Our spraying contractors treat small and terraced fields that tractors can't enter, and they drive from field to field in pickups.
We need a battery-driven agricultural spraying drone with six rotors and a 16-litre tank, about 300 a year.

1. Payload: 16 litres, or 16 kg, of spray liquid.
2. Mass: at most 25 kg empty, with its battery.
3. Battery: the hard-cased pack that our crews already charge, 237 x 173 x 116 mm, 6 kg, 44.4 V, 22 Ah, 550 A at peak. It must be changed in the field without tools.
4. Endurance: at least 8 minutes in hover at full take-off weight, on 80% of the charge.
5. Lift in reserve: full thrust at least twice the take-off weight.
6. Space in flight: within a circle of 2.7 m over the propeller tips.
7. Transport: within 1.2 x 1.2 m of floor and 0.75 m of height, packed by one person without tools.
8. Spraying: at least 3.2 L/min in all, over a swath of 4 m or more from 2 m above the crop, without dripping when shut off.
9. Filling and cleaning: a 75 mm funnel must fit the opening. The tank must drain, and its strainer come out, by hand.
10. Environment: spray mist, dust and washing down. The flight electronics need IP64.
11. Landing: on rough ground with a full tank, with a jolt of three times its weight.
12. Cost: a middle-priced machine. Farmers compare prices, but a crash costs them more.
13. Maker: a small metalworking and plastics shop that assembles by hand. It can't make carbon laminate.

The designer's answer:

**What the brief loads onto each rotor**

I set the empty mass at 22 kg, so take-off is 38 kg, or 373 N. Each rotor hovers at 62 N. At full thrust each gives 147 N, or 882 N together.

Hover draws about 110 A, and 80% of 22 Ah lasts 22 x 0.8 / 110 x 60 = 9.6 minutes. At the brief's limit of 41 kg, hover power grows by (41/38)^1.5 = 1.12, which leaves 8.6 minutes.

**How large the propellers can be**

Six 762 mm propellers stand 815 mm from the centre and from each other, so neighbouring discs clear by 53 mm. The tips sweep 2,392 mm.

- Propellers of 660 mm would need about 15% more hover power. At 41 kg that leaves 7.4 minutes, which is too few.
- Propellers of 864 mm would fill the 2.7 m circle at the same gap. They would save power, but the arms would be 102 mm longer and the moment at their clamps would rise from 99 to 114 N m. The endurance doesn't need it.

**Folding six arms without a tangle**

Arms that fold sideways, along the sides of the hexagon, get in each other's way. The hinges stand 418 mm from the centre and so 418 mm apart, while each outer arm reaches 466 mm to its motor guard. It would strike the next hinge.

So the arms fold down, like an umbrella. The pin is level, 30.5 mm under the arm, and the folded machine measures 2 x (418 + 30.5 + 89) = 1,075 mm across the pivot bolts of opposite propellers. The guards then hang 14 mm above the floor. That is enough on a flat bed and too little on a rough one. Longer legs, not drawn yet, must mend that; the height limit leaves 85 mm.

Full thrust puts 147 N x 397 mm = 58 N m on the hinge. It presses the upper lugs together and pulls on the pin with 58 / 0.063 = 0.92 kN, so the hand-tightened knob doesn't carry the lift. On the ground the knob and its M5 eye bolt hold the arm's 5.7 N m. Once they are undone, two friction washers hold it, which disc springs press with 2 kN. At a friction of 0.35 that gives about 6.5 N m, so the arm shouldn't drop on the operator's hand. The margin is thin, and wet washers are to be tested. Each hinge also needs a catch that stops the loosened arm just below level and opens only when a hand lifts the arm off it. That need is missed: where the catch hooks on, and how it keeps clear of the lock, the hose and the folding arm, has still to be worked out.

**Arms and hub in aluminium**

The shop can't make laminate, so tubes and plates are 6061-T6. Each arm is two lengths of 35 x 1 mm tube. At the clamp's mouth the moment is 147 N x 673 mm = 99 N m, and the section modulus is 883 mm3. That gives 112 MPa against a yield of about 276 MPa. At the first hinge screw's hole, 147 N x 446 mm / 883 mm3 = 74 MPa may triple; fatigue there is to be tested.

Two laser-cut plates, 1.9 mm thick, sandwich six slit clamps 41 mm high. The same bolts close the hub and squeeze the tubes. Two moulded ASA covers enclose it; at 300 a year their compound curves justify the moulds.

**Where tank, battery and liquid sit**

Standing the battery on the hub would make it easy to reach. But the antenna, on the same mast above it, would rise from 665 to 781 mm, over the height limit. The hub can't come down to make up for it, because the folded arms already hang close to the floor. So the battery lies in a recess in the tank's top, under the hub. It slides out backward on nylon strips after one strap is opened, with 12.5 mm of headroom.

The tank is HDPE, rotationally moulded with 3 mm walls. That process makes the recess, sump and blind insert pockets in one hollow piece with a modest mould. Its 18 brass inserts don't break through to the liquid.

A boom would widen the spray, but it would also need folding. A nozzle under each rotor uses the arm that is there and puts the spray in the downwash. Each stem hangs from a silicone coupling that yields when it hits the crop.

Six tips of 0.6 L/min at 3 bar need 3.6 L/min. The bought pump gives 5 L/min open and reaches 3.5 bar, of which the hoses take about 0.3 bar.

**Motor, shaft and blade**

A direct-drive outrunner of 100 rpm/V needs no gearbox. It gives 60 / (2 pi x 100) = 0.095 N m per ampere.

| | Hover | Full thrust |
|---|---|---|
| Torque | 2.4 N m | 5.7 N m |
| Motor current | 25 A | 60 A |
| Limit | 2.6 N m rated | 60 A motor and plug |

The shaft is hardened stainless steel in two 12 x 24 x 6 mm bearings. A clip and washer pass the thrust to the lower one. Stator carrier and bell are turned, with slots for cooling air.

The motor stands on a die-cast A380 pod, of which we need 1,800 a year. A laser-cut cover closes it and cools the controller.

Blades are moulded in PA6-GF30 and pivot, so they can be laid back along a folded arm. At 4,440 rpm a blade pulls an estimated 2.8 kN. Across its cored eye of about 181 mm2 that is 15 MPa on average, and an estimated 49 MPa at the hole's edge. A 7075 bush carries the pull, so the M5 bolt only clamps. Moist PA6-GF30 breaks at about 110 MPa, but its fatigue and creep have to be proved by long spin tests before release.

**Landing gear**

Four 20 x 1.5 mm legs splay by 24 degrees to skids 630 mm apart. A level 3 g landing puts 280 N on each leg. At the cross brace, 47 mm inboard of the skid, the leg bends with 13 N m, or 35 MPa. Moulded split tees join the tubes, so no welding fixture is needed.

**Power and signals**

Full thrust draws about 365 A. The anti-spark plug takes 250 A continuously and 500 A at peak. Two heavy leads feed one board in the hub, with a 60 A socket for each arm. Full thrust takes 365 / 6 = 61 A through each, so it is for short bursts only.

The battery's fuse must pass 365 A, far more than an arm's 3.3 mm2 leads can bear. So each socket has its own 80 A fuse on the board, which the bursts load to 61 / 80 = 76%. At 550 A the leads would go from 40 to 200 °C in about 0.85 s, and the fuse is bought to open within 0.2 s. At 160 A they would take about 10 s, and there the fuse may be slower, so fuse and leads are to be tested together.

Arm leads run inside the tubes, gripped by rubber seals on both sides of the fold. Between the seals they lie in a coil with about 50 mm of slack, because folding takes up about 45 mm. Liquid hoses run under the arms.

**Building and servicing it**

The lower plate comes first, with its hose tees, lower cover and landing gear. Clamps and upper plate follow, and the finished arms slide in from outside. The power board then drops through a hatch in the upper plate, and the deck with the avionics covers it. The dressed tank slides in between the legs, and the canopy, propellers and battery come last.

In service, a motor controller comes down with its pod cover on looped leads. The strainer comes out with a bowl screwed off by hand, while the suction hose stays on.

**Check against the brief**

1. Payload: 16 kg met, with 882 N of thrust for 373 N of weight. The tank should hold about 16.3 L, a thin margin; to be measured.
2. Mass: to be weighed. I plan for 22 kg; metal tubes and plates may bring it to about 23.6 kg. That is 1.4 kg under the 25 kg limit, but only an estimate.
3. Battery: met; the recess leaves 7 mm across the pack and the hub 12.5 mm above it, and one strap and one plug free it.
4. Endurance: 9.6 minutes by calculation, and 8.6 at 41 kg; to be flown.
5. Thrust: 882 / 373 = 2.4 with a charged pack. A low pack turns the rotors slower, so this is to be tested at 20% charge.
6. Flight circle: met, 2,392 of 2,700 mm.
7. Transport: size met, 1,075 of 1,200 mm across and 665 of 750 mm high, and folding needs no tools. Packing by one person is missed until the hinges have their catch. The rotors have no brakes, so the folded blades would swing down to the floor. Six hook-and-loop straps, 0.5 m long, are to come with the machine, but aren't in the model yet; each goes round an arm and its two blades before the arm is loosened. The loosened arm itself may still drop, as said below.
8. Spraying: 3.6 L/min by the tips' rating, if the pump holds 3 + 0.3 = 3.3 bar at that flow; to be tested. Anti-drip valves shut each nozzle. Swath and evenness depend on downwash; to be tested.
9. Filling and cleaning: met for the funnel, with an 84 mm opening, and for the strainer. Complete draining is to be tested.
10. IP64: seals, grommets and a membrane vent close the hub; to be tested. The antenna stands outside it and must be bought with that rating.
11. Landing: to be drop-tested. The leg's stress is low in a level landing, but on rough ground one skid or one leg may take the whole jolt.
12. Cost: not costed; parts, moulds and labour are still to be priced.
13. Maker: met for laminate and assembly: no carbon, and all by hand. Whether the shop can die-cast and mould is to be asked.

Besides the falling arm, two dangers remain. An arm's fuse that blows in the air stops its rotor, so flight on five rotors is to be tested. They can't hold the heading, because neighbours turn opposite ways, so a way to land while turning must be worked out first. There is also no stop button on the machine: the handset disarms the motors, and pulling the battery plug isolates them. A hand must pass beneath the propellers to reach that plug, so a second hand-held radio stop, with its own receiver on the deck, disarms the motors if the handset fails. It works through the flight controller, as the handset does; should that controller fail, only the plug is left. So the stop's receiver needs a switch of its own that cuts the speed controllers' pulses. The stop is to be tested against false stops, which would drop the machine.

**Arms that can drop, and a stop without its own switch**

The model below lacks the catch at each hinge and the radio stop's own switch, and both hold up its release. The tests of the blades, the arm fuses and the radio stop must be passed before it too.

design.py (build123d, millimetres) builds the pieces and their assembly, and ends with product, the parts list, where each made piece names the folder of its shop programs. Its other words: bodies: what moves as one, the first standing still; joins: how the copies of a body hold; joints: a tree, each at 0 in the pose drawn; stops: copies that meet at the end of a range; cables: drawn only; order: each copy with the way it comes from, and how far; show: about six seconds of the product at work; carries: the load of its use; yearly: how many are made in a year; spec: the ratings, loads, sizes and flows of such a product; drives: what moves each axis; tools: tool points with their payload; balances: it walks, flies, swims or balances. Part 1 of 4:

FILE: design.py
"""Six-rotor crop sprayer, 16 litres, with arms that fold down like an umbrella. The nose is toward -x."""
import functools
import math

from build123d import *


# ---- Layout
ARM_Z, ROTOR_R, FOLD_R, PROP_D = 511, 815, 418, 762
ARM_ANGLES = (30, 90, 150, 210, 270, 330)
PROP_HEADINGS, NOZZLE_HEADINGS = (142, 5, 65, 120, 65, 100), (180, 180, 180, 180, 180, 0)  # each valve looks along x, so that each fan stands across the flight
VOLTS = 44.4  # 12 lithium-polymer cells
SENSE = (1, -1, 1, -1, 1, -1)  # 1 turns anticlockwise seen from above

# ---- Stock and threads
THIN, PLATE, THICK, SADDLE_PLATE = 1.52, 1.9, 3.04, 12.7
PITCH = {3: 0.5, 4: 0.7, 5: 0.8, 6: 1, 8: 1.25, 12: 1.75}
CLEAR = {3: 3.4, 4: 4.5, 5: 5.5, 6: 6.6, 8: 8.4}
CLINCH = {3: (4.2, 6.3, 1.5), 4: (5.4, 7.9, 2)}  # self-clinching nuts and standoffs: hole, body, height
CLINCH_D = CLINCH[3][0]
LEAD_IN, THIN_WALL = 0.4, 1
SLIP = 0.05  # taken off a tube or spigot that slides into its bore

# ---- Hub: a hexagon with a lobe for each arm, about the plane of the arms
HUB_FACE, HUB_SIDE, LOBE_W, LOBE_FLARE, HUB_CORNER, SKIN = 176, 153, 66, 12, 7, 2.5
PLATE_INSET, HATCH_R, WINDOW_R, WINDOW = 6, 77.5, 116, (26, 40, 10)  # the power board lifts out through the hatch
CLAMP_H, CLAMP_W, CLAMP_RS, CLAMP_BOLT_Y, CLAMP_SLIT, CLAMP_END, CLAMP_WAIST = 41, 56, (92, 137), 23, 1.5, 10, 40.5
CLAMP_START, CLAMP_LIP, TUBE_LOCK_R = CLAMP_RS[0] - CLAMP_END / 2, (32, 1.5), 94  # the tube stops on a lip: bore, thickness
CLAMP_L, CLAMP_STATIONS = CLAMP_RS[1] + CLAMP_END / 2 - CLAMP_START, [r - CLAMP_START for r in CLAMP_RS]
PLATE_Z = CLAMP_H / 2 + PLATE
GASKET_T, GASKET_SEATED, CANOPY_STOP_D = 2, 1.4, 7
LAP_H, LAP_LIP, LAP_PLAY = 3, 1.15, 0.3  # the canopy laps over a tongue on the lower shell
EDGE_SEAL = (4, 6)  # sponge strip in the lower shell, which the lower plate's edge squeezes to 2.8
SHOULDER_Z = PLATE_Z + GASKET_SEATED + SKIN
CANOPY_BAND = ((0, 0), (0.8, SHOULDER_Z - 3), (1.4, SHOULDER_Z - 1), (3, SHOULDER_Z))  # inset, height
DOME_FACE, DOME_SIDE, DOME_CORNER = 150, 144, 60
CANOPY_DOME = ((0, SHOULDER_Z - 4, 5), (3, 37, 20), (13, 50, 50), (30, 58, 70), (50, 63, 90))  # inset, height, slope
SPINE_L, SPINE_W, SPINE_NOSE, SPINE_Z, CANOPY_SCREW_R = 184, 104, 44, 67, 162
SHELL_BAND = ((0, -LAP_PLAY, 0), (1.2, -35, 10), (2.5, -39.5, 35), (6, -42, 90))
SHELL_Z, SHELL_LIP, SHELL_BOSS, SHELL_BOSS_D, SHELL_LEG_D = SHELL_BAND[-1][1], 5, (159, 13), 11, 37
RING_NECK_D, RING_D, RING_NECK_L, RING_L = 39, 44, 3, 3
DECK_L, DECK_W, DECK_POST, DECK_POST_R, DECK_SLOT, DECK_SLOT_GRID = 124, 168, 14, 88, (30, 12), (100, 44)
DECK_Z = CLAMP_H / 2 + DECK_POST
BOARD_R, BOARD_T, BOARD_POST, BOARD_POST_R, SOCKET_R, LEAD_HOLE = 68, 2, 6, 64, 52, 4.5
BOARD_Z = BOARD_POST - PLATE_Z
POST_ANGLES = (60, 120, 240, 300)
PUMP_OUTLET, RADAR_OUTLET, AVIONICS_OUTLET = (-22, -34), (-62, -8), (-52, 5)
PUMP_OUTLET_H = 18  # Molex Micro-Fit 3.0, four poles, with its plug in
TERMINAL_X, TERMINAL, TERMINAL_HOLE, TERMINAL_M = 27, (24, 16, 10), 8.3, 6
XT60 = (8.2, 15.6, 7.2, 12)  # AMASS XT60: thickness, width, pitch, height of each half
ARM_FUSE, ARM_FUSE_AT = (12, 8, 5), (-3, -14)  # one beside each motor socket, placed from the socket's middle
MAIN_LEAD_D, MAIN_LEAD_Y, SHEATH_D, GROMMET_WALL, GROMMET_LIP, DRAIN_D, VENT_PATCH = 11, 11, 4, 2, (1, 2), 4, (12, 0.3)
MAIN_LEAD_Z, LUG = BOARD_POST - PLATE_Z + 1 + MAIN_LEAD_D / 2, (14, 3, 11, 25)  # lug: palm's width and thickness, start and end of its barrel
GROMMET_SPOTS, PLUG_WAY_D = ((-122, -12), (-122, 12), (34, 114)), 16  # pump, radar and flow meter; their plugs pass the holes, and split grommets close them
TEE_R, TEE_D, TEE_ARM, TEE_EYE, TEE_EYE_T, FEED_D = 70, 15, 19, (11, 11), 6, 8
HOSE_Z = -PLATE_Z - TEE_D / 2
MAST_X, MAST_D, MAST_BORE, MAST_L, MAST_SEAT, ANTENNA_LEAD, ANTENNA_LEAD_D = -76, 8, 8.1, 66, 10, (-60, -20), 3
MAST_KEY, MAST_KEY_X = (3.5, 2), -8.3  # a peg on the canopy sets the compass's heading
MAST_RING, MAST_RING_SEAT = (9, 1.5), 1.15  # O-ring 9 x 1.5 under the foot
FOOT_D, FOOT_H, FOOT_STUD, MAST_WASHER = 22, 15, 8, (8.4, 16, 1.6)
ANTENNA_D, ANTENNA_H, ANTENNA_SEAT_D, ANTENNA_SEAT_H = 70, 13, 46, 13
ANTENNA_Z = SPINE_Z + FOOT_H + MAST_L - 2 * MAST_SEAT + ANTENNA_SEAT_H

TUBE_D, TUBE_WALL, TUBE_START = 35, 1, CLAMP_START + CLAMP_LIP[1]
LEAD_SEAL_T, LEAD_GRIP, SEAL_SQUEEZE = 4, 0.15, 0.6
TUBE_SEAL_R, BRAID_D, COIL_R, COIL_TURNS = 112, 11, 11, 3.5  # the leads lie in a braided sleeve, coiled for the fold
ARM_LEADS = ((4, -3, -1.5), (4, 3, -1.5), (3, 0, 3.5))  # plus, minus and signal: diameter, and place in the tube's seals
SLEEVE_D, SLEEVE_L, SLEEVE_FLAT, SLEEVE_FLAT_W, FLANGE_L, WAY_D = 41, 60, 22.5, 7, 12, 28
SLEEVE_SCREWS, BOND, WAY_CHAMFER, FACE_RELIEF = (24, 49), 0.2, 0.8, 0.15
PIN_Z, PIN_D, KNUCKLE_R, FORK_W, TONGUE_W, KNUCKLE_PLAY, LUG_BLEND, HEEL = -30.5, 6, 8, 24, 10, 0.1, 2.5, 12.5
PIN_JOURNAL, PIN_PROUD, PIN_END, PIN_THREAD, PIN_KEYWAY = 10, 1, 25, 10.5, (3.2, 3.3)  # keyway: width and depth
LINING = (6.1, 14, 1)  # a friction washer on each side of the tongue
DISC, DISC_NEST, DISC_CONE = (6.2, 12.5, 0.7), 3, 0.08  # DIN 2093 A 12.5, two nests of three, each pressed from 0.3 to 0.08 of cone for 2 kN
LOCK_Z, LOCK_LUG_W, LOCK_PIN_X, LOCK_M, LOCK_L, EYE_D, EYE_W = 32.5, 16, -6.5, 5, 35, 12, 6  # DIN 444 eye bolt M5 x 35
FORK_SLOT, TONGUE_SLOT, LOCK_THREAD = (6.3, 23.5), (5.4, LOCK_Z - 4), 2 * LOCK_M + 6  # width and floor of each slot; the standard bolt's thread
KNOB_D, KNOB_L, KNOB_NOSE, KNOB_SEAT, KNOB_HOLLOW = 18, 20, (10, 1.4), (10.2, 1.6), (7.5, 10)
KNOB_RELIEF = (5.3, 2)  # the nose is bored out over the bolt's plain shank
KNOB_RING, KNOB_GROOVE = (5, 2.5), (9.2, 3.15)  # O-ring 5 x 2.5 that drags on the bolt, so that the knob stays tight
DUST_RING, DUST_GROOVE, DUST_STRETCH = (32, 2), (2.7, 1.4), 0.6  # O-ring 32 x 2, stretched over its groove's inner wall; groove width and depth
TIE_RS, TIE_W, HOSE_D = (260, 720), 3.6, 6

# ---- Pod, about the motor shaft in the plane of the arm
POD_D, POD_TOP, POD_BOTTOM, POD_WALL, POD_DECK, POD_DRAFT = 90, 22, -21.5, 2.2, 3, 1.5
MOTOR_BOSS_D, AIR_GAP = 53, 4  # the motor stands on a boss, and draws its cooling air through the gap round it
NECK_D, NECK_END, NECK_STOP, NECK_WAY_D, NECK_SCREW_X, NECK_PAD_D = 41, -76, -46, 26, -64, 9
EAR_X, EAR_Y, EAR_L, EAR_OUT, EAR_H = -66, 24.5, 13, 29.5, 6.5
SLIT_W, SLIT_SAW_D, SLIT_END = 1.6, 40, (-60, 34.5)
COVER_SCREW, COVER_BOSS_D, COVER_TAP = 29, 6, 8
COVER_Z = POD_BOTTOM - THICK
POST_AT, POST_D, POST_TOP, POST_TAP, BOW_W = (48, 42), 7, 46.5, 8, 11
ESC, ESC_X, ESC_PAD = (54, 38, 18), 3, (52, 26, 0.5)
ESC_Z, POD_DRAIN_X = POD_BOTTOM + ESC_PAD[2], 36
PHASE_R, PHASE_SLOT, PHASE_LEAD_D, PHASE_PITCH = 34, (23, 10), 4, 6.2  # the motor's plug passes the slot
PHASE_AT, PHASE_PLUG, PHASE_SOCKET = (6, 10), (14, 20, 8), (12, 23, 11)  # AMASS MR60 on top of the speed controller
SIGNAL_PLUG, SIGNAL_GRIP = (7, 7.5, 4.2), 3  # JST GH, and how far it stands out of its socket
LAMP_X, LAMP_L, LAMP_W, LAMP_H, LAMP_WALL, LAMP_SCREW, LAMP_BOARD_T, LAMP_WAY = -38, 32, 22, 11, 1.8, (5, 16.5), 1, (6, 8)
INNER_L = FOLD_R - FLANGE_L - TUBE_START
OUTER_L = ROTOR_R + NECK_STOP - FOLD_R - FLANGE_L

# ---- Motor: an 8118 outrunner on two 6901 bearings
BEARING, BEARING_SEAT, JOURNAL = (12, 24, 6), 23.98, 11.99  # sealed, clearance C3; the outer rings are pressed in (M7) with retaining compound, and the shaft slides through the inner ones
STATOR_D, STATOR_H, STATOR_BORE, STATOR_Z, SLOTS, POLES = 81, 18, 52, 28, 36, 40
CARRIER_D, CARRIER_T, CARRIER_PILOT, CARRIER_WAY_D, CARRIER_VENTS, CARRIER_CORE = 88, 2.5, (30, 2), 21, 8, (9, 18)
CARRIER_Z, CARRIER_TOP, MOTOR_PCD, MOTOR_TAP = POD_TOP - CARRIER_PILOT[1], STATOR_Z + STATOR_H, 38, 9
BELL_D, BELL_BORE, BELL_Z, BELL_TOP, BELL_T, BELL_BOSS_D, BELL_BOSS_Z = 92, 89, 25.5, 53, 3, 33, 59
MAGNET_Z, MAGNET_H, MAGNET_BORE, GLUE = 27, 20, 82, 0.04
VENTS, VENT_R, VENT_W, VENT_ARC = 6, 31, 13, 24
SHAFT_SEAT_D, SHAFT_PRESS, SHAFT_HEAD, THRUST_WASHER = 14, 0.04, (18, 2), (12.1, 15.5, 1)
WAVE_WASHER, WAVE_GAP, WAVE_FREE = (12.2, 15.5, 0.25), 1, 1.6  # it preloads both bearings
SPACER = (*THRUST_WASHER[:2], CARRIER_TOP - CARRIER_Z - 2 * BEARING[2] - 0.2)  # short of the inner rings by more than their play, so that the preload passes the balls
SHAFT_CLIP, SHAFT_END = (9, 18.5, 1.1), 2  # DIN 6799 clip

# ---- Propeller, 30 x 11 inch, folding: 63 N at 2,600 rpm and 2.4 N m, 150 N at 4,000 rpm and 5.7 N m
# A blade pulls 0.95 kN in hover and 2.8 kN at top speed: 15 MPa across its eye, 49 MPa at the hole. Blades are paired within 0.1 g; each bell and each propeller is balanced on an arbor.
PIVOT_R, PROP_PCD, PROP_BOSS_D, YOKE_T, WASHER_T, ROOT_W, ROOT_T, ROOT_L = 35, 25, 32, 4, 1, 34, 10, 32
SHANK_T, ROOT_WEB, ROOT_RIM, ROOT_RING_D = 6, 4, 3.5, 20  # the eye is cored from both faces, between a ring and a rim
ROOT_PLAY = 0.3  # end room under the lower washer, so that the bolt never pinches the blade and it swings out freely
BLADE_Z = BELL_BOSS_Z + YOKE_T + ROOT_PLAY + WASHER_T + ROOT_T / 2
PROP_CAP_Z = BLADE_Z + ROOT_T / 2 + WASHER_T
BLADE_L, BLADE_EDGE, BLADE_CAMBER = PROP_D / 2 - PIVOT_R, 0.9, 0.05
BLADE_HOLE, BUSH_SEAT, PIVOT_HOLE = 12.1, (12, 1.2), 5.2  # the bush stands in a seat in hub and cap, and carries the blade; the bolt only clamps it
BLADE_BUSH = (PIVOT_HOLE, BUSH_SEAT[0] - 0.03, ROOT_PLAY + ROOT_T + 2 * WASHER_T + 2 * BUSH_SEAT[1])
DRAG_RING, DRAG_GROOVE = (20, 2), (3, 1.3)  # O-ring 20 x 2 that presses the washers on the blade; groove width and depth
# Sections at even steps from the root to the tip: leading edge, trailing edge, thickness, pitch angle
BLADE = ((ROOT_W / 2, -ROOT_W / 2, SHANK_T, 0), (19, -28, 5.6, 12), (22, -38, 4.8, 18), (25, -43, 4.4, 17.5), (26, -45, 4, 15.4), (26, -45, 3.8, 13.4), (25, -43.5, 3.6, 11.8),
         (23.5, -41, 3.3, 10.6), (21.5, -38, 3, 9.6), (19.5, -35, 2.7, 8.8), (17, -31.5, 2.4, 8.1), (14.5, -27.5, 2.1, 7.5), (11, -22, 1.8, 7), (2, -12, 1.4, 6.6))
BLADE_XS = [ROOT_L + k * (BLADE_L - ROOT_L) / (len(BLADE) - 1) for k in range(len(BLADE))]
BLADE_SPANS = (range(0, 4), range(3, 11), range(10, 14))  # cuff, working length, tip
BLADE_FOLD = 180 - math.degrees(math.asin((PROP_BOSS_D + ROOT_W) / 2 / PIVOT_R))

# ---- Nozzle stem, measured down its own axis from the pod's cover
STEM_LEAN, STEM_D, STEM_WALL, STEM_FROM, STEM_TO, STEM_SLOT = 5, 16, 1, 40, 150, (76, 18, 7)
FLANGE_D, FLANGE_T, FLANGE_SCREW_Y, SPIGOT_FROM, SPIGOT_TO = 24, 3, 16, 12, 34
COUPLING_D, COUPLING_L, COUPLING_TIES, STRETCH = 21, 50, (20, 54), 0.4
COUPLING_WALL, RING_BORE = (COUPLING_D - STEM_D + STRETCH) / 2, TUBE_D - 1
NOZZLE_D, NOZZLE_L, NOZZLE_SOCKET, NOZZLE_NOSE, VALVE_D, VALVE_L, VALVE_Z = 21, 20, 12, (16, 10), 26, 30, -4
NOZZLE_EAR, NOZZLE_SLIT, NOZZLE_PORT = (13, 4.5), 1.5, (11, 6, 16)  # pinch screw's distance, ear's thickness; push-in port's boss, height and depth
NOZZLE_CAP_D, NOZZLE_CAP_H, NOZZLE_CAP_WING, NOZZLE_CAP_FLOOR, TIP_D, TIP_FLANGE = 24, 14.5, 34, 3, 12, (15, 2)
BAYONET, TIP_FLATS, TIP_GASKET = (10.2, 3, 30), 8, (2, 1.6)  # lugs' radius, height and angle; the flats that key the tip; the gasket free and seated
UNION_AT, UNION_DIP, UNION_D, UNION_L = (-38, -59), 43, 13, 36

# ---- Landing gear
SKID_Y, SKID_Z, SKID_L, SKID_D, SKID_SLEEVE_L, PLUG_T = 315, 12.5, 510, 18, 158, 3
SKID_WALL, SKID_SLEEVE_WALL = 2.5, SKID_Z - (SKID_D - STRETCH) / 2
LEG_X, LEG_D, LEG_WALL, LEG_SPLAY, BRACE_D, BRACE_Z, BRACE_GAP, SADDLE_Z = 66, 20, 1.5, 24, 18, 118, 15, 308
LEG_BORE, SOCKET_TAP, SOCKET_CSK = LEG_D + 0.1, 10, 7
SOCKET_HEAD, SOCKET_D, SOCKET_L, SOCKET_PIN, SOCKET_SCREWS = (38, 18), 30, 52, 42, ((-12, 0), (12, 0), (0, -10))
TEE_WALL, TEE_RUN, TEE_BRANCH, TEE_WEB, TEE_SCREW_ROOM, TEE_BOSS, SPLIT = 3, 27, 42, 3.6, 5, (8.4, 9), 0.4
PEG_D, PEG_AT, PEG_L = 6, 30, 2.5  # a peg in each half of a tee enters a cross hole in the tube of its branch
SADDLE_OFF, SADDLE_W, SADDLE_SCREW_X, CAP_EAR, SADDLE_FOOT, SADDLE_FOOT_X, SADDLE_TAP = 25, 40, 15, 6, (62, 5), 25.5, 14
RADAR, RADAR_CLAMP_Y, LEG_TIE_Z = (70, 110, 24), 32, 388


def sin(a): return math.sin(math.radians(a))
def cos(a): return math.cos(math.radians(a))
def tan(a): return math.tan(math.radians(a))
def polar(r, a): return r * cos(a), r * sin(a)
def up_leg(z): return (z - SKID_Z) / cos(LEG_SPLAY)
def leg_y(z): return SKID_Y - (z - SKID_Z) * tan(LEG_SPLAY)


LEG_TOP = up_leg(ARM_Z - PLATE_Z)
LEG_L = LEG_TOP - SOCKET_HEAD[1] - SKID_D / 2
BRACE_L = 2 * round(leg_y(BRACE_Z) - BRACE_GAP)

# ---- Tank, about the middle of its widest line
TANK_RIM, TANK_BLEND, FILLER_HOLE, SPOUT_HOLE = 6, 3, 90, 22
BELT_Z, TANK_WALL, TANK_ROUND, TANK_TOP, TANK_FLOOR, TANK_FALL = 267, 3, 9, 102, -94, 2
TANK_SIDE = leg_y(BELT_Z) - SADDLE_OFF / cos(LEG_SPLAY)
# Facets round the belt: bearing, distance, lean above, lean below
TANK_FACETS = ((0, 176, 2, 16), (38, 203, 5, 22), (90, TANK_SIDE, LEG_SPLAY, 40), (142, 203, 5, 22), (180, 184, 3, 21))
TAIL_BEVEL = (147, 48)
FILLER_X, FILLER_R, FILLER_TOP, FILLER_BACK, CHIN = -232, 58, 118, 82, (78, 40)
FILLER_THREAD, FILLER_H, FILLER_BORE, FILLER_RELIEF = (106, 3), 22, 95, 5
RECESS_W, RECESS_X, RECESS_Z, RECESS_SLOPE = 180, -134, 69, 18
GROOVE_W, GROOVE_DEEP, GROOVE_Z, STRAP_W, STRAP_T, STRAP_Z = 38, 5, 281, 25, 1.2, 298
PAD_X, PAD_W, PAD_Z = 173, 106, (-82, -8)
SUMP_X, SUMP_D, SUMP_Z, SPOUT_D, SPOUT_BODY, SPOUT_H, SPOUT_THREAD, SPOUT_RELIEF = 118, 54, -123, 40, 40, 53, (30, 2), 3.15
STRAINER_D, STRAINER_L, STRAINER_SEAT, CHAMBER = 14, 42, 4, (19, 22)  # the room round the strainer: bore, and where it begins
STRAINER_PRESS = 0.1  # taken off the bowl's seat, which grips the strainer
INSERT_D, INSERT_L, INSERT_PITCH, POCKET_D, POCKET_L, POCKET_SKIRT = 8, 10, 2.5, 6.4, 11, 0.9  # DIN 7965 M4 x 10 in blind pockets
FILLER_CAP_WALL, FILLER_CAP_H, FILLER_CAP_RIBS, BREATHER_D = 2.5, 22.5, 24, 8
SEAL_W, FILLER_SEAL, OUTLET_SEAL = 5.5, (3, 2.1), (2, 1.7)  # foam and rubber, free and seated
OUTLET_D, OUTLET_L, OUTLET_GRIP, PORT_HEADING, SUCTION_D = 36, 27, 14, -90, 14
PORT_M, PORT_Z, PORT_L, PORT_FLAT = 12, -30, 8, (17.5, -18)
COCK_FLATS, COCK_L, COCK_BORE, COCK_PLUG_D = 17, 16, 6, 10
BATTERY, BATTERY_X, TRAY_L, TRAY_W, TRAY_SCREW = (237, 173, 116), 7, 266, 160, (126, 62)
TRAY_PAD, TRAY_PAD_Y, TRAY_TAB, TRAY_PLAY = (220, 10, 3), 74, (60, 14), 1
RIDGE_ROOT, RIDGE_SLOPE, RIDGE_LEGS = BATTERY[0] / 2 - 7, 30, (11, 10)
BATTERY_Z = BELT_Z + RECESS_Z + THIN + TRAY_PAD[2]
PUMP_PLUG, PUMP_PLUG_AT, PUMP_PLUG_DIP = (14, 76), (8, -184, 258), 16
PUMP, PUMP_Z, PUMP_MOTOR_D, PUMP_HEAD_H, PUMP_SCREW = (52, 76, 123), 137, 44, 46, (28, (207, 241))

# ---- Frames
HUB = Pos(0, 0, ARM_Z)
SPOKES = [Rot(0, 0, a) for a in ARM_ANGLES]
ARMS = [HUB * spoke for spoke in SPOKES]
FOLDS = [arm * Pos(FOLD_R, 0, 0) for arm in ARMS]
PODS = [arm * Pos(ROTOR_R, 0, 0) for arm in ARMS]
ROTORS = [pod * Rot(0, 0, heading - a) for pod, heading, a in zip(PODS, PROP_HEADINGS, ARM_ANGLES)]
PIVOTS = [[rotor * Rot(0, 0, a) * Pos(PIVOT_R, 0, 0) for a in (0, 180)] for rotor in ROTORS]
LEAN = Rot(0, -STEM_LEAN, 0)
STEMS = [pod * Pos(0, 0, COVER_Z) * LEAN for pod in PODS]
SIDES = [Rot(0, 0, a) * Pos(0, SKID_Y, SKID_Z) * Rot(LEG_SPLAY, 0, 0) for a in (0, 180)]
LEGS = [side * Pos(x, 0, 0) for side in SIDES for x in (-LEG_X, LEG_X)]
SOCKET_TOPS = [leg * Pos(0, 0, LEG_TOP) * Rot(-LEG_SPLAY, 0, 0) for leg in LEGS]
TANK = Pos(0, 0, BELT_Z)
SPOUT_AT = TANK * Pos(SUMP_X, 0, SUMP_Z) * Rot(0, 0, PORT_HEADING)
OUTLET = TANK * Pos(SUMP_X, 0, SUMP_Z - SPOUT_H - OUTLET_SEAL[1] + OUTLET_GRIP)
FLIP, TO_X, TO_Y = Rot(180, 0, 0), Rot(0, 90, 0), Rot(-90, 0, 0)
SADDLE_INSERTS = [leg * Pos(x, -SADDLE_OFF, up_leg(SADDLE_Z)) * TO_Y for leg in LEGS for x in (-SADDLE_FOOT_X, SADDLE_FOOT_X)]
STRAP_INSERTS = [side * Pos(0, -SADDLE_OFF - GROOVE_DEEP, up_leg(STRAP_Z) + SADDLE_OFF * tan(LEG_SPLAY)) * TO_Y for side in SIDES]
PUMP_INSERTS = [Pos(PAD_X, s * PUMP_SCREW[0], z) * TO_X for z in PUMP_SCREW[1] for s in (-1, 1)]
TRAY_INSERTS = [TANK * Pos(BATTERY_X + a * TRAY_SCREW[0], b * TRAY_SCREW[1], RECESS_Z) for a in (-1, 1) for b in (-1, 1)]
INSERTS = SADDLE_INSERTS + STRAP_INSERTS + PUMP_INSERTS + TRAY_INSERTS
TANK_INSERTS = [TANK.inverse() * at for at in INSERTS]
CLAMP_BOLTS = [spoke * Pos(r, y, 0) for spoke in SPOKES for r in CLAMP_RS for y in (-CLAMP_BOLT_Y, CLAMP_BOLT_Y)]
TUBE_LOCKS = [spoke * Pos(TUBE_LOCK_R, 0, 0) for spoke in SPOKES]
CANOPY_SCREWS = [spoke * Pos(CANOPY_SCREW_R, 0) for spoke in SPOKES]
SHELL_SCREWS = [spoke * Pos(*SHELL_BOSS) for spoke in SPOKES]
TEE_SCREWS = [spoke * Pos(TEE_R + TEE_EYE[0], -TEE_EYE[1]) for spoke in SPOKES]
DECK_POSTS = [Pos(*polar(DECK_POST_R, a)) for a in POST_ANGLES]
BOARD_POSTS = [Pos(*polar(BOARD_POST_R, a)) for a in POST_ANGLES]
TERMINALS = [Pos(TERMINAL_X, s * MAIN_LEAD_Y) for s in (-1, 1)]
CLIP_POST, MAIN_GROMMETS = Pos(WINDOW_R, 0), [Pos(HUB_SIDE, s * MAIN_LEAD_Y, MAIN_LEAD_Z) * TO_X for s in (-1, 1)]
LOWER_CLINCHES, UPPER_CLINCHES = SHELL_SCREWS + TEE_SCREWS + BOARD_POSTS + [CLIP_POST], CANOPY_SCREWS + DECK_POSTS
ARM_HOLES = [spoke * Pos(HUB_FACE, 0) for spoke in SPOKES]
COVER_SCREWS = [Pos(a * COVER_SCREW, b * COVER_SCREW) for a in (-1, 1) for b in (-1, 1)]
GUARD_POSTS = [Pos(POST_AT[0], s * POST_AT[1]) for s in (-1, 1)]
LAMP_SCREWS = [Pos(LAMP_SCREW[0], s * LAMP_SCREW[1]) for s in (-1, 1)]
FLANGE_SCREWS = [Pos(0, s * FLANGE_SCREW_Y) for s in (-1, 1)]
MOTOR_SCREWS = [Pos(*polar(MOTOR_PCD / 2, a)) for a in range(45, 360, 90)]
PROP_SCREWS = [Pos(*polar(PROP_PCD / 2, a)) for a in range(45, 360, 90)]
UP, DOWN = (Align.CENTER, Align.CENTER, Align.MIN), (Align.CENTER, Align.CENTER, Align.MAX)


# ---- Features
def outline(points, plane=Plane.XY, radius=0):
    """A polygon on a plane, its corners rounded."""
    with BuildSketch(plane) as sketch:
        Polygon(*points, align=None)
        if radius:
            fillet(sketch.vertices(), radius)
    return sketch.sketch


def turned(*points, mode=Mode.ADD):
    """Revolves a half section of (radius, z) about Z."""
    revolve(outline(points, Plane.XZ), Axis.Z, mode=mode)


def rod(d, z0, z1, mode=Mode.ADD):
    with Locations((0, 0, min(z0, z1))):
        Cylinder(d / 2, abs(z1 - z0), align=UP, mode=mode)


def cone(d0, d1, z0, z1, mode=Mode.ADD):
    with Locations((0, 0, min(z0, z1))):
        Cone(*((d0 / 2, d1 / 2) if z0 < z1 else (d1 / 2, d0 / 2)), abs(z1 - z0), align=UP, mode=mode)


def hole(d, z0, z1):
    rod(d, z0, z1, Mode.SUBTRACT)


def lead_in(d, z, inward):
    """Chamfers the mouth of a bore."""
    cone(d + 2 * LEAD_IN, d, z, z + inward * LEAD_IN, Mode.SUBTRACT)


def pilot_depth(m, depth):
    return depth + 2 * PITCH[m]


def tapped(m, depth):
    """A blind thread down from z = 0, with its pilot and the drill's point."""
    core, end = m - PITCH[m], -pilot_depth(m, depth)
    hole(m, 0, -depth)
    hole(core, 0, end)
    cone(core, 0, end, end - 0.3 * core, Mode.SUBTRACT)


def tube(d, wall, length):
    rod(d, 0, length)
    hole(d - 2 * wall, 0, length)


def six_round(corners, z, radius):
    """An outline with the given corners on the left of each arm, and their mirror images on its right."""
    points = [(spoke * Pos(x, y)).position for spoke in SPOKES for x, y in [(x, -y) for x, y in corners[::-1]] + corners]
    return outline([(p.X, p.Y) for p in points], Plane.XY.offset(z), radius)


def hub_outline(inset, z=0, corner=HUB_CORNER):
    face, half = HUB_FACE - inset, LOBE_W / 2 - inset * tan(45 - LOBE_FLARE / 2)
    flank = (face * cos(30) + half * sin(30) - HUB_SIDE + inset) / cos(30 + LOBE_FLARE)
    return six_round([(face, half), (face - flank * cos(LOBE_FLARE), half + flank * sin(LOBE_FLARE))], z, corner)


def dome_outline(inset, z=0):
    face = DOME_FACE - inset
    return six_round([(face, (DOME_SIDE - inset - face * cos(30)) / sin(30))], z, DOME_CORNER - inset * 0.8)


# ---- Hub
def lower_plate_outline():
    with BuildSketch() as sketch:
        add(hub_outline(PLATE_INSET))
        with Locations([Pos(p.position.X, p.position.Y) for top in SOCKET_TOPS for p in (top * Pos(*at) for at in SOCKET_SCREWS)]):
            Circle(CLEAR[4] / 2, mode=Mode.SUBTRACT)
        with Locations(*GROMMET_SPOTS):
            Circle(PLUG_WAY_D / 2, mode=Mode.SUBTRACT)
        Circle(DRAIN_D / 2, mode=Mode.SUBTRACT)
    return sketch.sketch


def upper_plate_outline():
    with BuildSketch() as hatch:
        RegularPolygon(HATCH_R, 12, major_radius=False, rotation=15)
        fillet(hatch.vertices(), 10)
        with PolarLocations(WINDOW_R, 6):
            RectangleRounded(*WINDOW)
        with Locations(CLAMP_BOLTS):
            Circle(CLEAR[4] / 2)
        with Locations(TUBE_LOCKS):
            Circle(CLEAR[3] / 2)
    with BuildSketch() as sketch:
        add(hub_outline(PLATE_INSET))
        add(hatch.sketch, mode=Mode.SUBTRACT)
    return sketch.sketch


def hub_plate(sketch, clinches):
    with BuildPart() as plate:
        extrude(sketch, PLATE, dir=(0, 0, 1))
        with Locations(clinches):
            Hole(CLINCH_D / 2)
    return plate.part


def make_lower_plate():
    with BuildPart() as plate:
        add(hub_plate(lower_plate_outline(), LOWER_CLINCHES))
        with Locations(CLAMP_BOLTS):
            Hole(CLINCH[4][0] / 2)
    return plate.part


def make_upper_plate():
    return hub_plate(upper_plate_outline(), UPPER_CLINCHES)


def make_deck():
    with BuildPart() as deck:
        with BuildSketch():
            RectangleRounded(DECK_L, DECK_W, 20)
            with GridLocations(*DECK_SLOT_GRID, 2, 3):
                SlotOverall(*DECK_SLOT, rotation=90, mode=Mode.SUBTRACT)
        extrude(amount=THIN)
        with Locations(DECK_POSTS):
            Hole(CLEAR[3] / 2)
    return deck.part


def make_root_clamp():
    """A slit sleeve that the plate bolts draw shut. As the web between the plates it takes the arm's 100 N m.

    The tube slides in against a lip, which keeps the leads off its sawn end; a screw in the crown clocks it."""
    with BuildPart() as clamp:
        Box(CLAMP_W, CLAMP_H, CLAMP_L, align=UP)
        hole(2 * CLAMP_W, CLAMP_END, CLAMP_L - CLAMP_END)
        rod(CLAMP_WAIST, CLAMP_END, CLAMP_L - CLAMP_END)
        Hole(CLAMP_LIP[0] / 2)
        hole(NECK_BORE, CLAMP_LIP[1], CLAMP_L)
        lead_in(NECK_BORE, CLAMP_L, -1)
        Box(CLAMP_W, CLAMP_SLIT, CLAMP_L, align=(Align.MIN, Align.CENTER, Align.MIN), mode=Mode.SUBTRACT)
        with Locations([Pos(x, 0, z) * TO_Y for x in (-CLAMP_BOLT_Y, CLAMP_BOLT_Y) for z in CLAMP_STATIONS]):
            Hole(CLEAR[4] / 2)
        with Locations(Pos(0, 0, TUBE_LOCK_R - CLAMP_START) * TO_Y):
            hole(3, 0, CLAMP_H)
    return clamp.part


def spine_outline(inset, z):
    x, y, nose = SPINE_L / 2 - inset, SPINE_W / 2 - inset, SPINE_NOSE / 2 - inset / 2
    half = [(x, -nose), (x, nose), (x / 3, y), (-x / 3, y)]
    return outline(half + [(-a, -b) for a, b in half], Plane.XY.offset(z), 8)


@functools.cache
def canopy_skin():
    crown = CANOPY_DOME[-1][1]
    with BuildPart() as skin:
        loft([hub_outline(*row) for row in CANOPY_BAND], ruled=True)
        loft([dome_outline(inset, z) for inset, z, slope in CANOPY_DOME])
        loft([spine_outline(-2, crown - 1), spine_outline(3, SPINE_Z)])
        with Locations((MAST_X, 0)):
            hole(MAST_RING[0] + 2 * MAST_RING[1], SPINE_Z - MAST_RING_SEAT, SPINE_Z)
        with Locations((MAST_X + MAST_KEY_X, 0)):
            cone(MAST_KEY[0] - 0.1, MAST_KEY[0] - 0.2, SPINE_Z, SPINE_Z + MAST_KEY[1])
    return skin.part


@functools.cache
def canopy_room():
    """All that is taken from the skin: the room, the rebate, the notches and the holes. A stop stays under each screw."""
    crown = CANOPY_DOME[-1][1]
    with BuildPart() as room:
        loft([hub_outline(SKIN, -1, HUB_CORNER - 1), hub_outline(CANOPY_BAND[1][0] + SKIN, SHOULDER_Z - SKIN, HUB_CORNER - 1)], ruled=True)
        loft([dome_outline(inset + SKIN * cos(slope), z - SKIN * sin(slope)) for inset, z, slope in CANOPY_DOME])
        loft([spine_outline(-1, crown - SKIN - 1), spine_outline(4, SPINE_Z - SKIN)])
        extrude(hub_outline(LAP_LIP, -1), 1 + LAP_H + GASKET_SEATED, dir=(0, 0, 1))
        with Locations([at * TO_X for at in ARM_HOLES]):
            rod(RING_NECK_D, -8, 2)
        with Locations(CANOPY_SCREWS):
            hole(CANOPY_STOP_D, PLATE_Z, SHOULDER_Z)
            rod(CLEAR[3], PLATE_Z, SHOULDER_Z + 1)
        with Locations((MAST_X, 0)):
            rod(CLEAR[FOOT_STUD], crown - 4, SPINE_Z + 1)
        with Locations(ANTENNA_LEAD):
            rod(PLUG_WAY_D, crown - 4, SPINE_Z + 1)
    return room.part


def make_canopy():
    with BuildPart() as canopy:
        add(canopy_skin())
        add(canopy_room(), mode=Mode.SUBTRACT)
    return canopy.part


@functools.cache
def shell_skin():
    with BuildPart() as skin:
        loft([hub_outline(inset, z) for inset, z, slope in SHELL_BAND], ruled=True)
        extrude(hub_outline(LAP_LIP + LAP_PLAY, -LAP_PLAY), LAP_PLAY + LAP_H, dir=(0, 0, 1))
        with Locations(SHELL_SCREWS):
            cone(SHELL_BOSS_D - 4, SHELL_BOSS_D - 4.8, SHELL_Z, -PLATE_Z - SKIN, Mode.SUBTRACT)
    return skin.part


SHELL_INSIDE = [(inset + SKIN * cos(slope), z + SKIN * sin(slope)) for inset, z, slope in ((0, LAP_H + 1, 0), *SHELL_BAND[1:])]


def shell_inside(z):
    """The inset of the drafted inner wall at a height."""
    (inset0, z0), (inset1, z1) = SHELL_INSIDE[:2]
    return inset0 + (inset1 - inset0) * (z - z0) / (z1 - z0)


@functools.cache
def shell_room():
    with BuildPart() as room:
        loft([hub_outline(inset, z, HUB_CORNER - 1) for inset, z in SHELL_INSIDE], ruled=True)
        extrude(dome_outline(SHELL_LIP, SHELL_Z - 1), SKIN + 2)
        with Locations([(x, s * leg_y(ARM_Z + SHELL_Z)) for x in (-LEG_X, LEG_X) for s in (-1, 1)]):
            rod(SHELL_LEG_D, SHELL_Z - 1, SHELL_Z + SKIN + 1)
        with Locations([at * TO_X for at in ARM_HOLES]):
            rod(RING_NECK_D, -8, 2)
        with Locations([at * Pos(-3, 0) for at in ARM_HOLES]):
            Box(10, RING_NECK_D, LAP_H + 1, align=UP)
        with Locations(SHELL_SCREWS):
            cone(SHELL_BOSS_D, SHELL_BOSS_D - 0.8, SHELL_Z, -PLATE_Z, Mode.SUBTRACT)
            rod(CLEAR[3], -PLATE_Z - SKIN - 1, -PLATE_Z + 1)
    return room.part


def make_lower_shell():
    with BuildPart() as shell:
        add(shell_skin())
        add(shell_room(), mode=Mode.SUBTRACT)
        with Locations([spoke * Pos(0, 0, HOSE_Z) * TO_X for spoke in SPOKES]):
            hole(HOSE_D + 1, HUB_FACE - 8, HUB_FACE)
        with Locations(MAIN_GROMMETS):
            hole(MAIN_LEAD_D + 2 * GROMMET_WALL, -2 * SKIN, 0)
    return shell.part


def make_canopy_gasket():
    with BuildPart() as gasket:
        extrude(hub_outline(PLATE_INSET), GASKET_T)
        extrude(dome_outline(SKIN), GASKET_T, mode=Mode.SUBTRACT)
        with Locations(CANOPY_SCREWS):
            Hole(CANOPY_STOP_D / 2 + 0.3)
    return gasket.part


def make_root_ring():
    with BuildPart() as ring:
        rod(RING_D, 0, RING_L)
        fillet(ring.edges().sort_by(Axis.Z)[-1], 2.5)
        rod(RING_NECK_D, -RING_NECK_L, 0)
        Hole(RING_BORE / 2)
    return ring.part


def power_board_outline():
    with BuildSketch() as sketch:
        RegularPolygon(BOARD_R, 6, major_radius=False)
        fillet(sketch.vertices(), 20)
    return sketch.sketch


def make_power_board():
    with BuildPart() as board:
        extrude(power_board_outline(), BOARD_T)
        with Locations(BOARD_POSTS):
            Hole(1.6)
        with PolarLocations(SOCKET_R, 6, ARM_ANGLES[0]), GridLocations(0, XT60[2], 1, 2):
            Hole(LEAD_HOLE / 2)
        with Locations(TERMINALS):
            Hole(TERMINAL_HOLE / 2)
    return board.part


MAST_FOOT = ((0, -10.5), (3.2, -10.5), (FOOT_STUD / 2, -9.7), (FOOT_STUD / 2, -2), (3.1, -2), (3.1, 0), (FOOT_D / 2, 0), (FOOT_D / 2, 2.5), (7, 6), (6.5, FOOT_H), (0, FOOT_H))
ANTENNA_SEAT = ((0, 0), (6, 0), (6.5, ANTENNA_SEAT_H - 5), (ANTENNA_SEAT_D / 2, ANTENNA_SEAT_H - 2), (ANTENNA_SEAT_D / 2, ANTENNA_SEAT_H), (0, ANTENNA_SEAT_H))


def make_mast_foot():
    with BuildPart() as foot:
        turned(*MAST_FOOT)
        hole(MAST_BORE, FOOT_H - MAST_SEAT, FOOT_H)
        with Locations((MAST_KEY_X, 0)):
            hole(MAST_KEY[0], 0, MAST_KEY[1] + 0.3)
    return foot.part


def make_mast():
    with BuildPart() as mast:
        tube(MAST_D, THIN_WALL, MAST_L)
    return mast.part


def make_antenna_seat():
    with BuildPart() as seat:
        turned(*ANTENNA_SEAT)
        hole(MAST_BORE, 0, MAST_SEAT)
    return seat.part


# ---- Arms
INNER_HOLES = [FOLD_R - x - TUBE_START for x in SLEEVE_SCREWS]
OUTER_HOLES = [x - FLANGE_L for x in SLEEVE_SCREWS]
INNER_LOCK, OUTER_LOCK, TUBE_HOLE = TUBE_LOCK_R - TUBE_START, OUTER_L + NECK_SCREW_X - NECK_STOP, 3.2


def arm_tube(length, below, lock):
    """The screws end in the wall, so that the leads slide freely inside."""
    with BuildPart() as arm:
        with Locations(TO_X):
            tube(TUBE_D, TUBE_WALL, length)
        with Locations([(x, 0) for x in below]):
            hole(TUBE_HOLE, -TUBE_D, 0)
        with Locations((lock, 0)):
            hole(TUBE_HOLE, 0, TUBE_D)
    return arm.part


def make_inner_tube():
    return arm_tube(INNER_L, INNER_HOLES, INNER_LOCK)


def make_outer_tube():
    return arm_tube(OUTER_L, OUTER_HOLES, OUTER_LOCK)


def lead_seal(face, leads):
    """A rubber wall that grips each lead. A knife slit to each hole lets it go on between the plugs"""
    with BuildPart() as seal:
        extrude(face, LEAD_SEAL_T)
        for d, x, y in leads:
            with Locations((x, y)):
                Hole((d - LEAD_GRIP) / 2)
    return seal.part


def make_tube_seal():  # one shuts the hub off from the fold, one the pod; they anchor the leads between them
    return lead_seal(Circle(TUBE_D / 2 - TUBE_WALL + SEAL_SQUEEZE, mode=Mode.PRIVATE), ARM_LEADS)


def sleeve_outline():
    """Round, with a flat above and below; the lower one takes the screws that clock the bonded tube."""
    x, y, r = SLEEVE_FLAT_W / 2, SLEEVE_FLAT, SLEEVE_D / 2
    touch = polar(r, math.degrees(math.atan2(y, x) - math.acos(r / math.hypot(x, y))))
    half = [touch, (x, y), (-x, y), (-touch[0], touch[1])]
    with BuildSketch() as sketch:
        Circle(r)
        Polygon(*half, *[(-a, -b) for a, b in half], align=None)
    return sketch.sketch


def flange_outline(knuckle_w, heel, slot=None):
    """The sleeve with the lock's lug above it and the knuckle below."""
    with BuildSketch() as sketch:
        add(sleeve_outline())
        Rectangle(LOCK_LUG_W, LOCK_Z, align=(Align.CENTER, Align.MIN))
        with Locations((0, LOCK_Z)):
            Circle(LOCK_LUG_W / 2)
        Rectangle(knuckle_w, heel - PIN_Z, align=(Align.CENTER, Align.MAX))
        fillet([v for v in sketch.vertices() if SLEEVE_D / 3 < abs(v.Y) < SLEEVE_FLAT and abs(abs(v.X) - (LOCK_LUG_W if v.Y > 0 else knuckle_w) / 2) < 0.01], LUG_BLEND)
        if slot:
            with Locations((0, slot[1] + LOCK_LUG_W)):
                SlotOverall(2 * LOCK_LUG_W, slot[0], rotation=90, mode=Mode.SUBTRACT)
    return sketch.sketch


HINGE_BORE, NECK_BORE, LUG_FOOT = TUBE_D + BOND, TUBE_D + 0.1, SLEEVE_FLAT + 2
JAW, LOCK_PIN_HOLE = TONGUE_W / 2 + LINING[2], LOCK_M - 0.03  # the jaw: from the middle to the cheek that the tongue is drawn against
FORK_FLOOR, KEY_X = -KNUCKLE_R - KNUCKLE_PLAY, -(FORK_W / 2 + JAW) / 2 - KNUCKLE_PLAY
DUST_GROOVE_DS = [DUST_RING[0] + DUST_STRETCH + 2 * width for width in (DUST_GROOVE[0], 0)]


def hinge_half(knuckle_w, heel, slot):
    """The joint face is z = 0, the tube comes from -z, and y is up."""
    with BuildPart() as half:
        extrude(sleeve_outline(), -SLEEVE_L)
        extrude(flange_outline(knuckle_w, heel, slot), -FLANGE_L)
        with Locations(Pos(0, PIN_Z) * TO_X):
            rod(2 * KNUCKLE_R, -knuckle_w / 2, knuckle_w / 2)
            Hole(PIN_D / 2)
        hole(WAY_D, -SLEEVE_L, 0)
        hole(HINGE_BORE, -SLEEVE_L, -FLANGE_L)
        lead_in(HINGE_BORE, -SLEEVE_L, 1)
        cone(WAY_D + 2 * WAY_CHAMFER, WAY_D, 0, -WAY_CHAMFER, Mode.SUBTRACT)
        with Locations([Pos(0, 0, -z) * TO_Y for z in SLEEVE_SCREWS]):
            hole(3, -SLEEVE_FLAT, 0)
    return half.part


def fork_slot_outline():
    with BuildSketch() as sketch:
        with Locations((-KNUCKLE_PLAY, -SLEEVE_D / 2 - 0.5)):
            RectangleRounded(2 * (JAW + KNUCKLE_PLAY), 4 * KNUCKLE_R, LUG_BLEND, align=(Align.CENTER, Align.MAX))
    return sketch.sketch


def make_hinge_fork():
    with BuildPart() as fork:
        add(hinge_half(FORK_W, HEEL, FORK_SLOT))
        with BuildSketch(Plane.XY.offset(FORK_FLOOR)):  # the slot's floor stops the folded arm, at the end of the heel
            add(fork_slot_outline())
        extrude(amount=3 * KNUCKLE_R, mode=Mode.SUBTRACT)
        with BuildSketch():
            Circle(DUST_GROOVE_DS[0] / 2)
            Circle(DUST_GROOVE_DS[1] / 2, mode=Mode.SUBTRACT)
        extrude(amount=-DUST_GROOVE[1], mode=Mode.SUBTRACT)
        with Locations(Pos(0, LOCK_Z, LOCK_PIN_X) * TO_X):
            Hole(LOCK_PIN_HOLE / 2)
        with Locations(Pos(0, PIN_Z) * TO_X):
            hole(PIN_JOURNAL, -FORK_W, 0)
        with Locations((KEY_X, PIN_Z)):
            hole(3, -FLANGE_L, 0)
    return fork.part


def make_hinge_tongue():
    with BuildPart() as tongue:
        add(hinge_half(TONGUE_W, KNUCKLE_R, TONGUE_SLOT))
        with Locations((0, PIN_Z + KNUCKLE_R)):  # only the lock's lug bears on the fork, as far from the pin as can be
            Box(SLEEVE_D, LUG_FOOT - PIN_Z - KNUCKLE_R, FACE_RELIEF, align=(Align.CENTER, Align.MIN, Align.MAX), mode=Mode.SUBTRACT)
        with Locations((0, LOCK_Z)):  # the knob's nose sits here, so that the bolt can't swing out
            hole(KNOB_SEAT[0], -FLANGE_L, KNOB_SEAT[1] - FLANGE_L)
    return tongue.part


PIN_FIT, JOURNAL_FIT, PIN_START = PIN_D - 0.04, PIN_JOURNAL - 0.04, -FORK_W / 2 - PIN_PROUD
HINGE_PIN = ((0, PIN_START), (JOURNAL_FIT / 2, PIN_START), (JOURNAL_FIT / 2, -JAW), (PIN_FIT / 2, -JAW), (PIN_FIT / 2, PIN_END - 2 * LEAD_IN), (PIN_FIT / 2 - 2 * LEAD_IN, PIN_END), (0, PIN_END))
DISC_PACK = 2 * (DISC_NEST * DISC[2] + DISC_CONE)


def keyway_outline():
    with BuildSketch(Plane.YZ.offset(PIN_JOURNAL / 2)) as sketch:
        with Locations((0, PIN_START)):
            SlotOverall(2 * (-JAW - 1 - PIN_START), PIN_KEYWAY[0], rotation=90)
    return sketch.sketch


def make_hinge_pin():
    """A draw pin, z = 0 in the middle of the fork. Its shoulder presses tongue and friction washers on the far cheek, and a screw in its keyway keeps it from turning.

    At a friction of 0.35 the washers hold 6.5 N m, more than the level arm's 5.7 N m of weight."""
    with BuildPart() as pin:
        turned(*HINGE_PIN)
        extrude(keyway_outline(), -PIN_KEYWAY[1], mode=Mode.SUBTRACT)
    return pin.part


KNOB = ((KNOB_NOSE[0] / 2 - LEAD_IN, -KNOB_NOSE[1]), (KNOB_NOSE[0] / 2, LEAD_IN - KNOB_NOSE[1]), (KNOB_NOSE[0] / 2, 0), (KNOB_D / 2 - 1, 0), (KNOB_D / 2, 1), (KNOB_D / 2, KNOB_L - 1),
        (KNOB_D / 2 - 1, KNOB_L))
KNOB_FLOOR = KNOB_L - KNOB_HOLLOW[1]

def make_lock_knob():
    """A knurled nut on the swing bolt; its shoulder is z = 0."""
    with BuildPart() as knob:
        turned((0, -KNOB_NOSE[1]), *KNOB, (0, KNOB_L))
        Hole(LOCK_M / 2)
        hole(KNOB_RELIEF[0], -KNOB_NOSE[1], KNOB_RELIEF[1])
        hole(KNOB_HOLLOW[0], KNOB_FLOOR, KNOB_L)
        hole(KNOB_GROOVE[0], KNOB_FLOOR, KNOB_FLOOR + KNOB_GROOVE[1])
    return knob.part


POD_RIM, DECK_TOP = POD_D / 2 + POD_BOTTOM * tan(POD_DRAFT), POD_TOP - AIR_GAP


def pod_skin(stock=0):
    """The outside of the casting, drafted from the plane of the arm."""
    top = POD_TOP + stock
    with BuildPart() as skin:
        turned((0, POD_BOTTOM), (POD_RIM, POD_BOTTOM), (POD_D / 2, 0), (POD_D / 2 - DECK_TOP * tan(POD_DRAFT), DECK_TOP), (MOTOR_BOSS_D / 2 + AIR_GAP / 8, DECK_TOP),
               (MOTOR_BOSS_D / 2 - stock / 8, top), (0, top))
        with Locations(TO_X):
            rod(NECK_D, NECK_END - stock, NECK_STOP + 8)
        for z in (-EAR_H, 0, EAR_H):
            draft = abs(z) * tan(2 * POD_DRAFT)
            with BuildSketch(Plane.XY.offset(z)), Locations((EAR_X, EAR_OUT - draft)):
                RectangleRounded(EAR_L - 2 * draft, EAR_OUT / 2, 4 - draft, align=(Align.CENTER, Align.MAX))
        loft(ruled=True)
        with Locations((NECK_SCREW_X, 0)):
            cone(NECK_PAD_D + 1, NECK_PAD_D + 1 - (4 + stock) / 4, POD_TOP - 4, top)
    return skin.part


def pod_room():
    roof, r = DECK_TOP - POD_DECK, POD_RIM - POD_WALL
    with BuildPart() as room:
        cone(2 * r, 2 * (r - (roof - POD_BOTTOM) * tan(POD_DRAFT)), POD_BOTTOM, roof)
        with Locations(COVER_SCREWS):
            cone(COVER_BOSS_D, COVER_BOSS_D + 1, POD_BOTTOM, roof, Mode.SUBTRACT)
        fillet([edge for edge in room.edges(Select.NEW) if edge.bounding_box().size.Z > POD_TOP], 1)
        fillet(room.faces().sort_by(Axis.Z)[-1].edges(), 0.8)
        cone(MOTOR_BOSS_D - 2 * POD_DECK + 1, MOTOR_BOSS_D - 2 * POD_DECK, roof, POD_TOP - POD_DECK)
    return room.part


def phase_slot_outline():
    with BuildSketch() as sketch:
        with Locations((PHASE_R, 0)):
            SlotOverall(*PHASE_SLOT, rotation=90)
    return sketch.sketch


def make_pod():
    with BuildPart() as pod:
        add(pod_skin())
        add(pod_room(), mode=Mode.SUBTRACT)
        with Locations(TO_X):
            hole(NECK_BORE, NECK_END, NECK_STOP)
            hole(NECK_WAY_D, NECK_STOP, -POD_D / 4)
            lead_in(NECK_BORE, NECK_END, 1)
        with BuildSketch():  # the slit that lets the neck pinch the tube
            with Locations((SLIT_END[0] - SLIT_SAW_D / 2, SLIT_END[1])):
                SlotCenterToCenter(SLIT_SAW_D, SLIT_SAW_D)
        extrude(amount=SLIT_W / 2, both=True, mode=Mode.SUBTRACT)
        with Locations((EAR_X, EAR_Y)):
            hole(CLEAR[4], 0, EAR_H)
            hole(4, -EAR_H, 0)
        with Locations((NECK_SCREW_X, 0)):
            hole(3, 0, POD_TOP)
        hole(CARRIER_PILOT[0], 0, POD_TOP)
        lead_in(CARRIER_PILOT[0], POD_TOP, -1)
        with Locations(MOTOR_SCREWS):
            hole(CLEAR[4], 0, POD_TOP)
        extrude(phase_slot_outline(), POD_TOP, mode=Mode.SUBTRACT)
        with Locations([at * Pos(0, 0, POD_BOTTOM) * FLIP for at in COVER_SCREWS]):
            tapped(3, COVER_TAP)
    return pod.part


def make_phase_seal():  # keeps what falls through the motor out of the pod
    return lead_seal(SlotOverall(*(size + 2 * SEAL_SQUEEZE for size in PHASE_SLOT), rotation=90, mode=Mode.PRIVATE), [(PHASE_LEAD_D, 0, k * PHASE_PITCH) for k in (-1, 0, 1)])


def pod_cover_outline():
    with BuildSketch() as sketch:
        Circle(POD_RIM)
        for post in GUARD_POSTS:
            SlotCenterPoint(post.position / 2, post.position, BOW_W + 4)
        with Locations((LAMP_X, 0)):
            RectangleRounded(LAMP_L + 4, LAMP_W + 4, 8)
        fillet([v for v in sketch.vertices() if abs(math.hypot(v.X, v.Y) - POD_RIM) < 0.01 and abs(v.Y) > 1], 4)
        with Locations(COVER_SCREWS, GUARD_POSTS):
            Circle(CLEAR[3] / 2, mode=Mode.SUBTRACT)
        with Locations((LAMP_X + LAMP_WAY[0], 0)):
            Circle(LAMP_WAY[1] / 2, mode=Mode.SUBTRACT)
        with Locations((POD_DRAIN_X, 0)):
            Circle(DRAIN_D / 2, mode=Mode.SUBTRACT)
    return sketch.sketch


COVER_THREADS = FLANGE_SCREWS + [Pos(LAMP_X, 0) * at for at in LAMP_SCREWS]


def make_pod_cover():
    """Closes and drains the pod, cools the speed controller, and carries guard, lamp and stem."""
    with BuildPart() as cover:
        extrude(pod_cover_outline(), THICK)
        with Locations(COVER_THREADS):
            Hole(1.5)
    return cover.part


POST_L = POST_TOP - POD_BOTTOM


def make_guard_post():
    with BuildPart() as post:
        rod(POST_D, 0, POST_L)
        chamfer(post.edges().filter_by(GeomType.CIRCLE), 0.3)
        with Locations(Pos(0, 0, POST_L), FLIP):
            tapped(3, POST_TAP)
    return post.part


def make_guard_bow():
    with BuildPart() as bow:
        with BuildSketch():
            SlotArc(Edge.make_three_point_arc(GUARD_POSTS[0].position, (math.hypot(*POST_AT), 0), GUARD_POSTS[1].position), BOW_W)
            with Locations(GUARD_POSTS):
                Circle(CLEAR[3] / 2, mode=Mode.SUBTRACT)
        extrude(amount=THICK)
    return bow.part


def lamp_outline():
    with BuildSketch() as sketch:
        RectangleRounded(LAMP_L + 2, LAMP_W + 2, 8)
        with Locations((LAMP_SCREW[0], 0)):
            SlotCenterToCenter(2 * LAMP_SCREW[1], 9, rotation=90)
        fillet([v for v in sketch.vertices() if abs(abs(v.X - LAMP_SCREW[0]) - 4.5) < 0.01 and abs(v.Y) < LAMP_SCREW[1] - 1], 1.5)
    return sketch.sketch


def make_lamp_board():
    with BuildPart() as board:
        extrude(lamp_outline(), LAMP_BOARD_T)
        with Locations(LAMP_SCREWS):
            Hole(1.6)
    return board.part


def lamp_dome(inset):
    with BuildPart() as dome:
        with BuildSketch():
            RectangleRounded(LAMP_L - 2 * inset, LAMP_W - 2 * inset, 8 - inset)
        extrude(amount=LAMP_H - inset, taper=6)
        fillet(dome.edges().group_by(Axis.Z)[-1], 5.5 - inset)
    return dome.part


def lamp_skin():
    with BuildPart() as skin:
        extrude(lamp_outline(), LAMP_WALL)
        add(lamp_dome(0))
    return skin.part


def lamp_room():
    with BuildPart() as room:
        add(lamp_dome(LAMP_WALL))
        with Locations(LAMP_SCREWS):
            rod(CLEAR[3], 0, LAMP_WALL)
    return room.part


def make_lamp_lens():
    with BuildPart() as lens:
        add(lamp_skin())
        add(lamp_room(), mode=Mode.SUBTRACT)
    return lens.part


# ---- Motor
STATOR_SEAT, STATOR_STEP = STATOR_BORE - GLUE, STATOR_BORE + 3
CARRIER = ((0, CARRIER_Z), ((CARRIER_PILOT[0] - SLIP) / 2 - LEAD_IN, CARRIER_Z), ((CARRIER_PILOT[0] - SLIP) / 2, CARRIER_Z + LEAD_IN), ((CARRIER_PILOT[0] - SLIP) / 2, POD_TOP),
           (CARRIER_D / 2, POD_TOP), (CARRIER_D / 2, POD_TOP + CARRIER_T), (STATOR_STEP / 2, POD_TOP + CARRIER_T), (STATOR_STEP / 2, STATOR_Z), (STATOR_SEAT / 2, STATOR_Z),
           (STATOR_SEAT / 2, CARRIER_TOP - LEAD_IN), (STATOR_SEAT / 2 - LEAD_IN, CARRIER_TOP), (0, CARRIER_TOP))


def make_stator_carrier():
    with BuildPart() as carrier:
        turned(*CARRIER)
        Hole(CARRIER_WAY_D / 2)
        with Locations(Pos(0, 0, CARRIER_TOP), Pos(0, 0, CARRIER_Z) * FLIP):
            hole(BEARING_SEAT, 0, -BEARING[2])
            lead_in(BEARING_SEAT, 0, -1)
        with BuildSketch(Plane.XY.offset(POD_TOP)):  # air rises through these, past the windings and out of the bell's roof
            with PolarLocations(0, CARRIER_VENTS):
                add(phase_slot_outline())
        extrude(amount=CARRIER_T, mode=Mode.SUBTRACT)
        with PolarLocations(MOTOR_PCD / 2, 4):  # blind from below, so that they hold no water
            hole(CARRIER_CORE[0], CARRIER_Z, POD_TOP + CARRIER_CORE[1])
        with Locations([at * Pos(0, 0, POD_TOP) * FLIP for at in MOTOR_SCREWS]):
            tapped(4, MOTOR_TAP)
    return carrier.part


BELL_ROOF, MAGNET_TOP = BELL_TOP - BELL_T, MAGNET_Z + MAGNET_H
BELL_OUTSIDE = ((BELL_D / 2, BELL_Z), (BELL_D / 2, BELL_TOP - 2), (BELL_D / 2 - 2, BELL_TOP), (BELL_BOSS_D / 2 + 2, BELL_TOP), (BELL_BOSS_D / 2, BELL_TOP + 2), (BELL_BOSS_D / 2, BELL_BOSS_Z))
BELL_INSIDE = ((BELL_BORE / 2 + LEAD_IN, BELL_Z), (BELL_BORE / 2, BELL_Z + LEAD_IN), (BELL_BORE / 2, MAGNET_TOP), (BELL_BORE / 2 - 1.5, MAGNET_TOP), (BELL_BORE / 2 - 1.5, BELL_ROOF),
               (SHAFT_SEAT_D / 2, BELL_ROOF), (SHAFT_SEAT_D / 2, BELL_BOSS_Z))


def vent_outline():
    with BuildSketch() as sketch:
        SlotArc(Edge.make_three_point_arc(polar(VENT_R, -VENT_ARC / 2), (VENT_R, 0), polar(VENT_R, VENT_ARC / 2)), VENT_W)
    return sketch.sketch
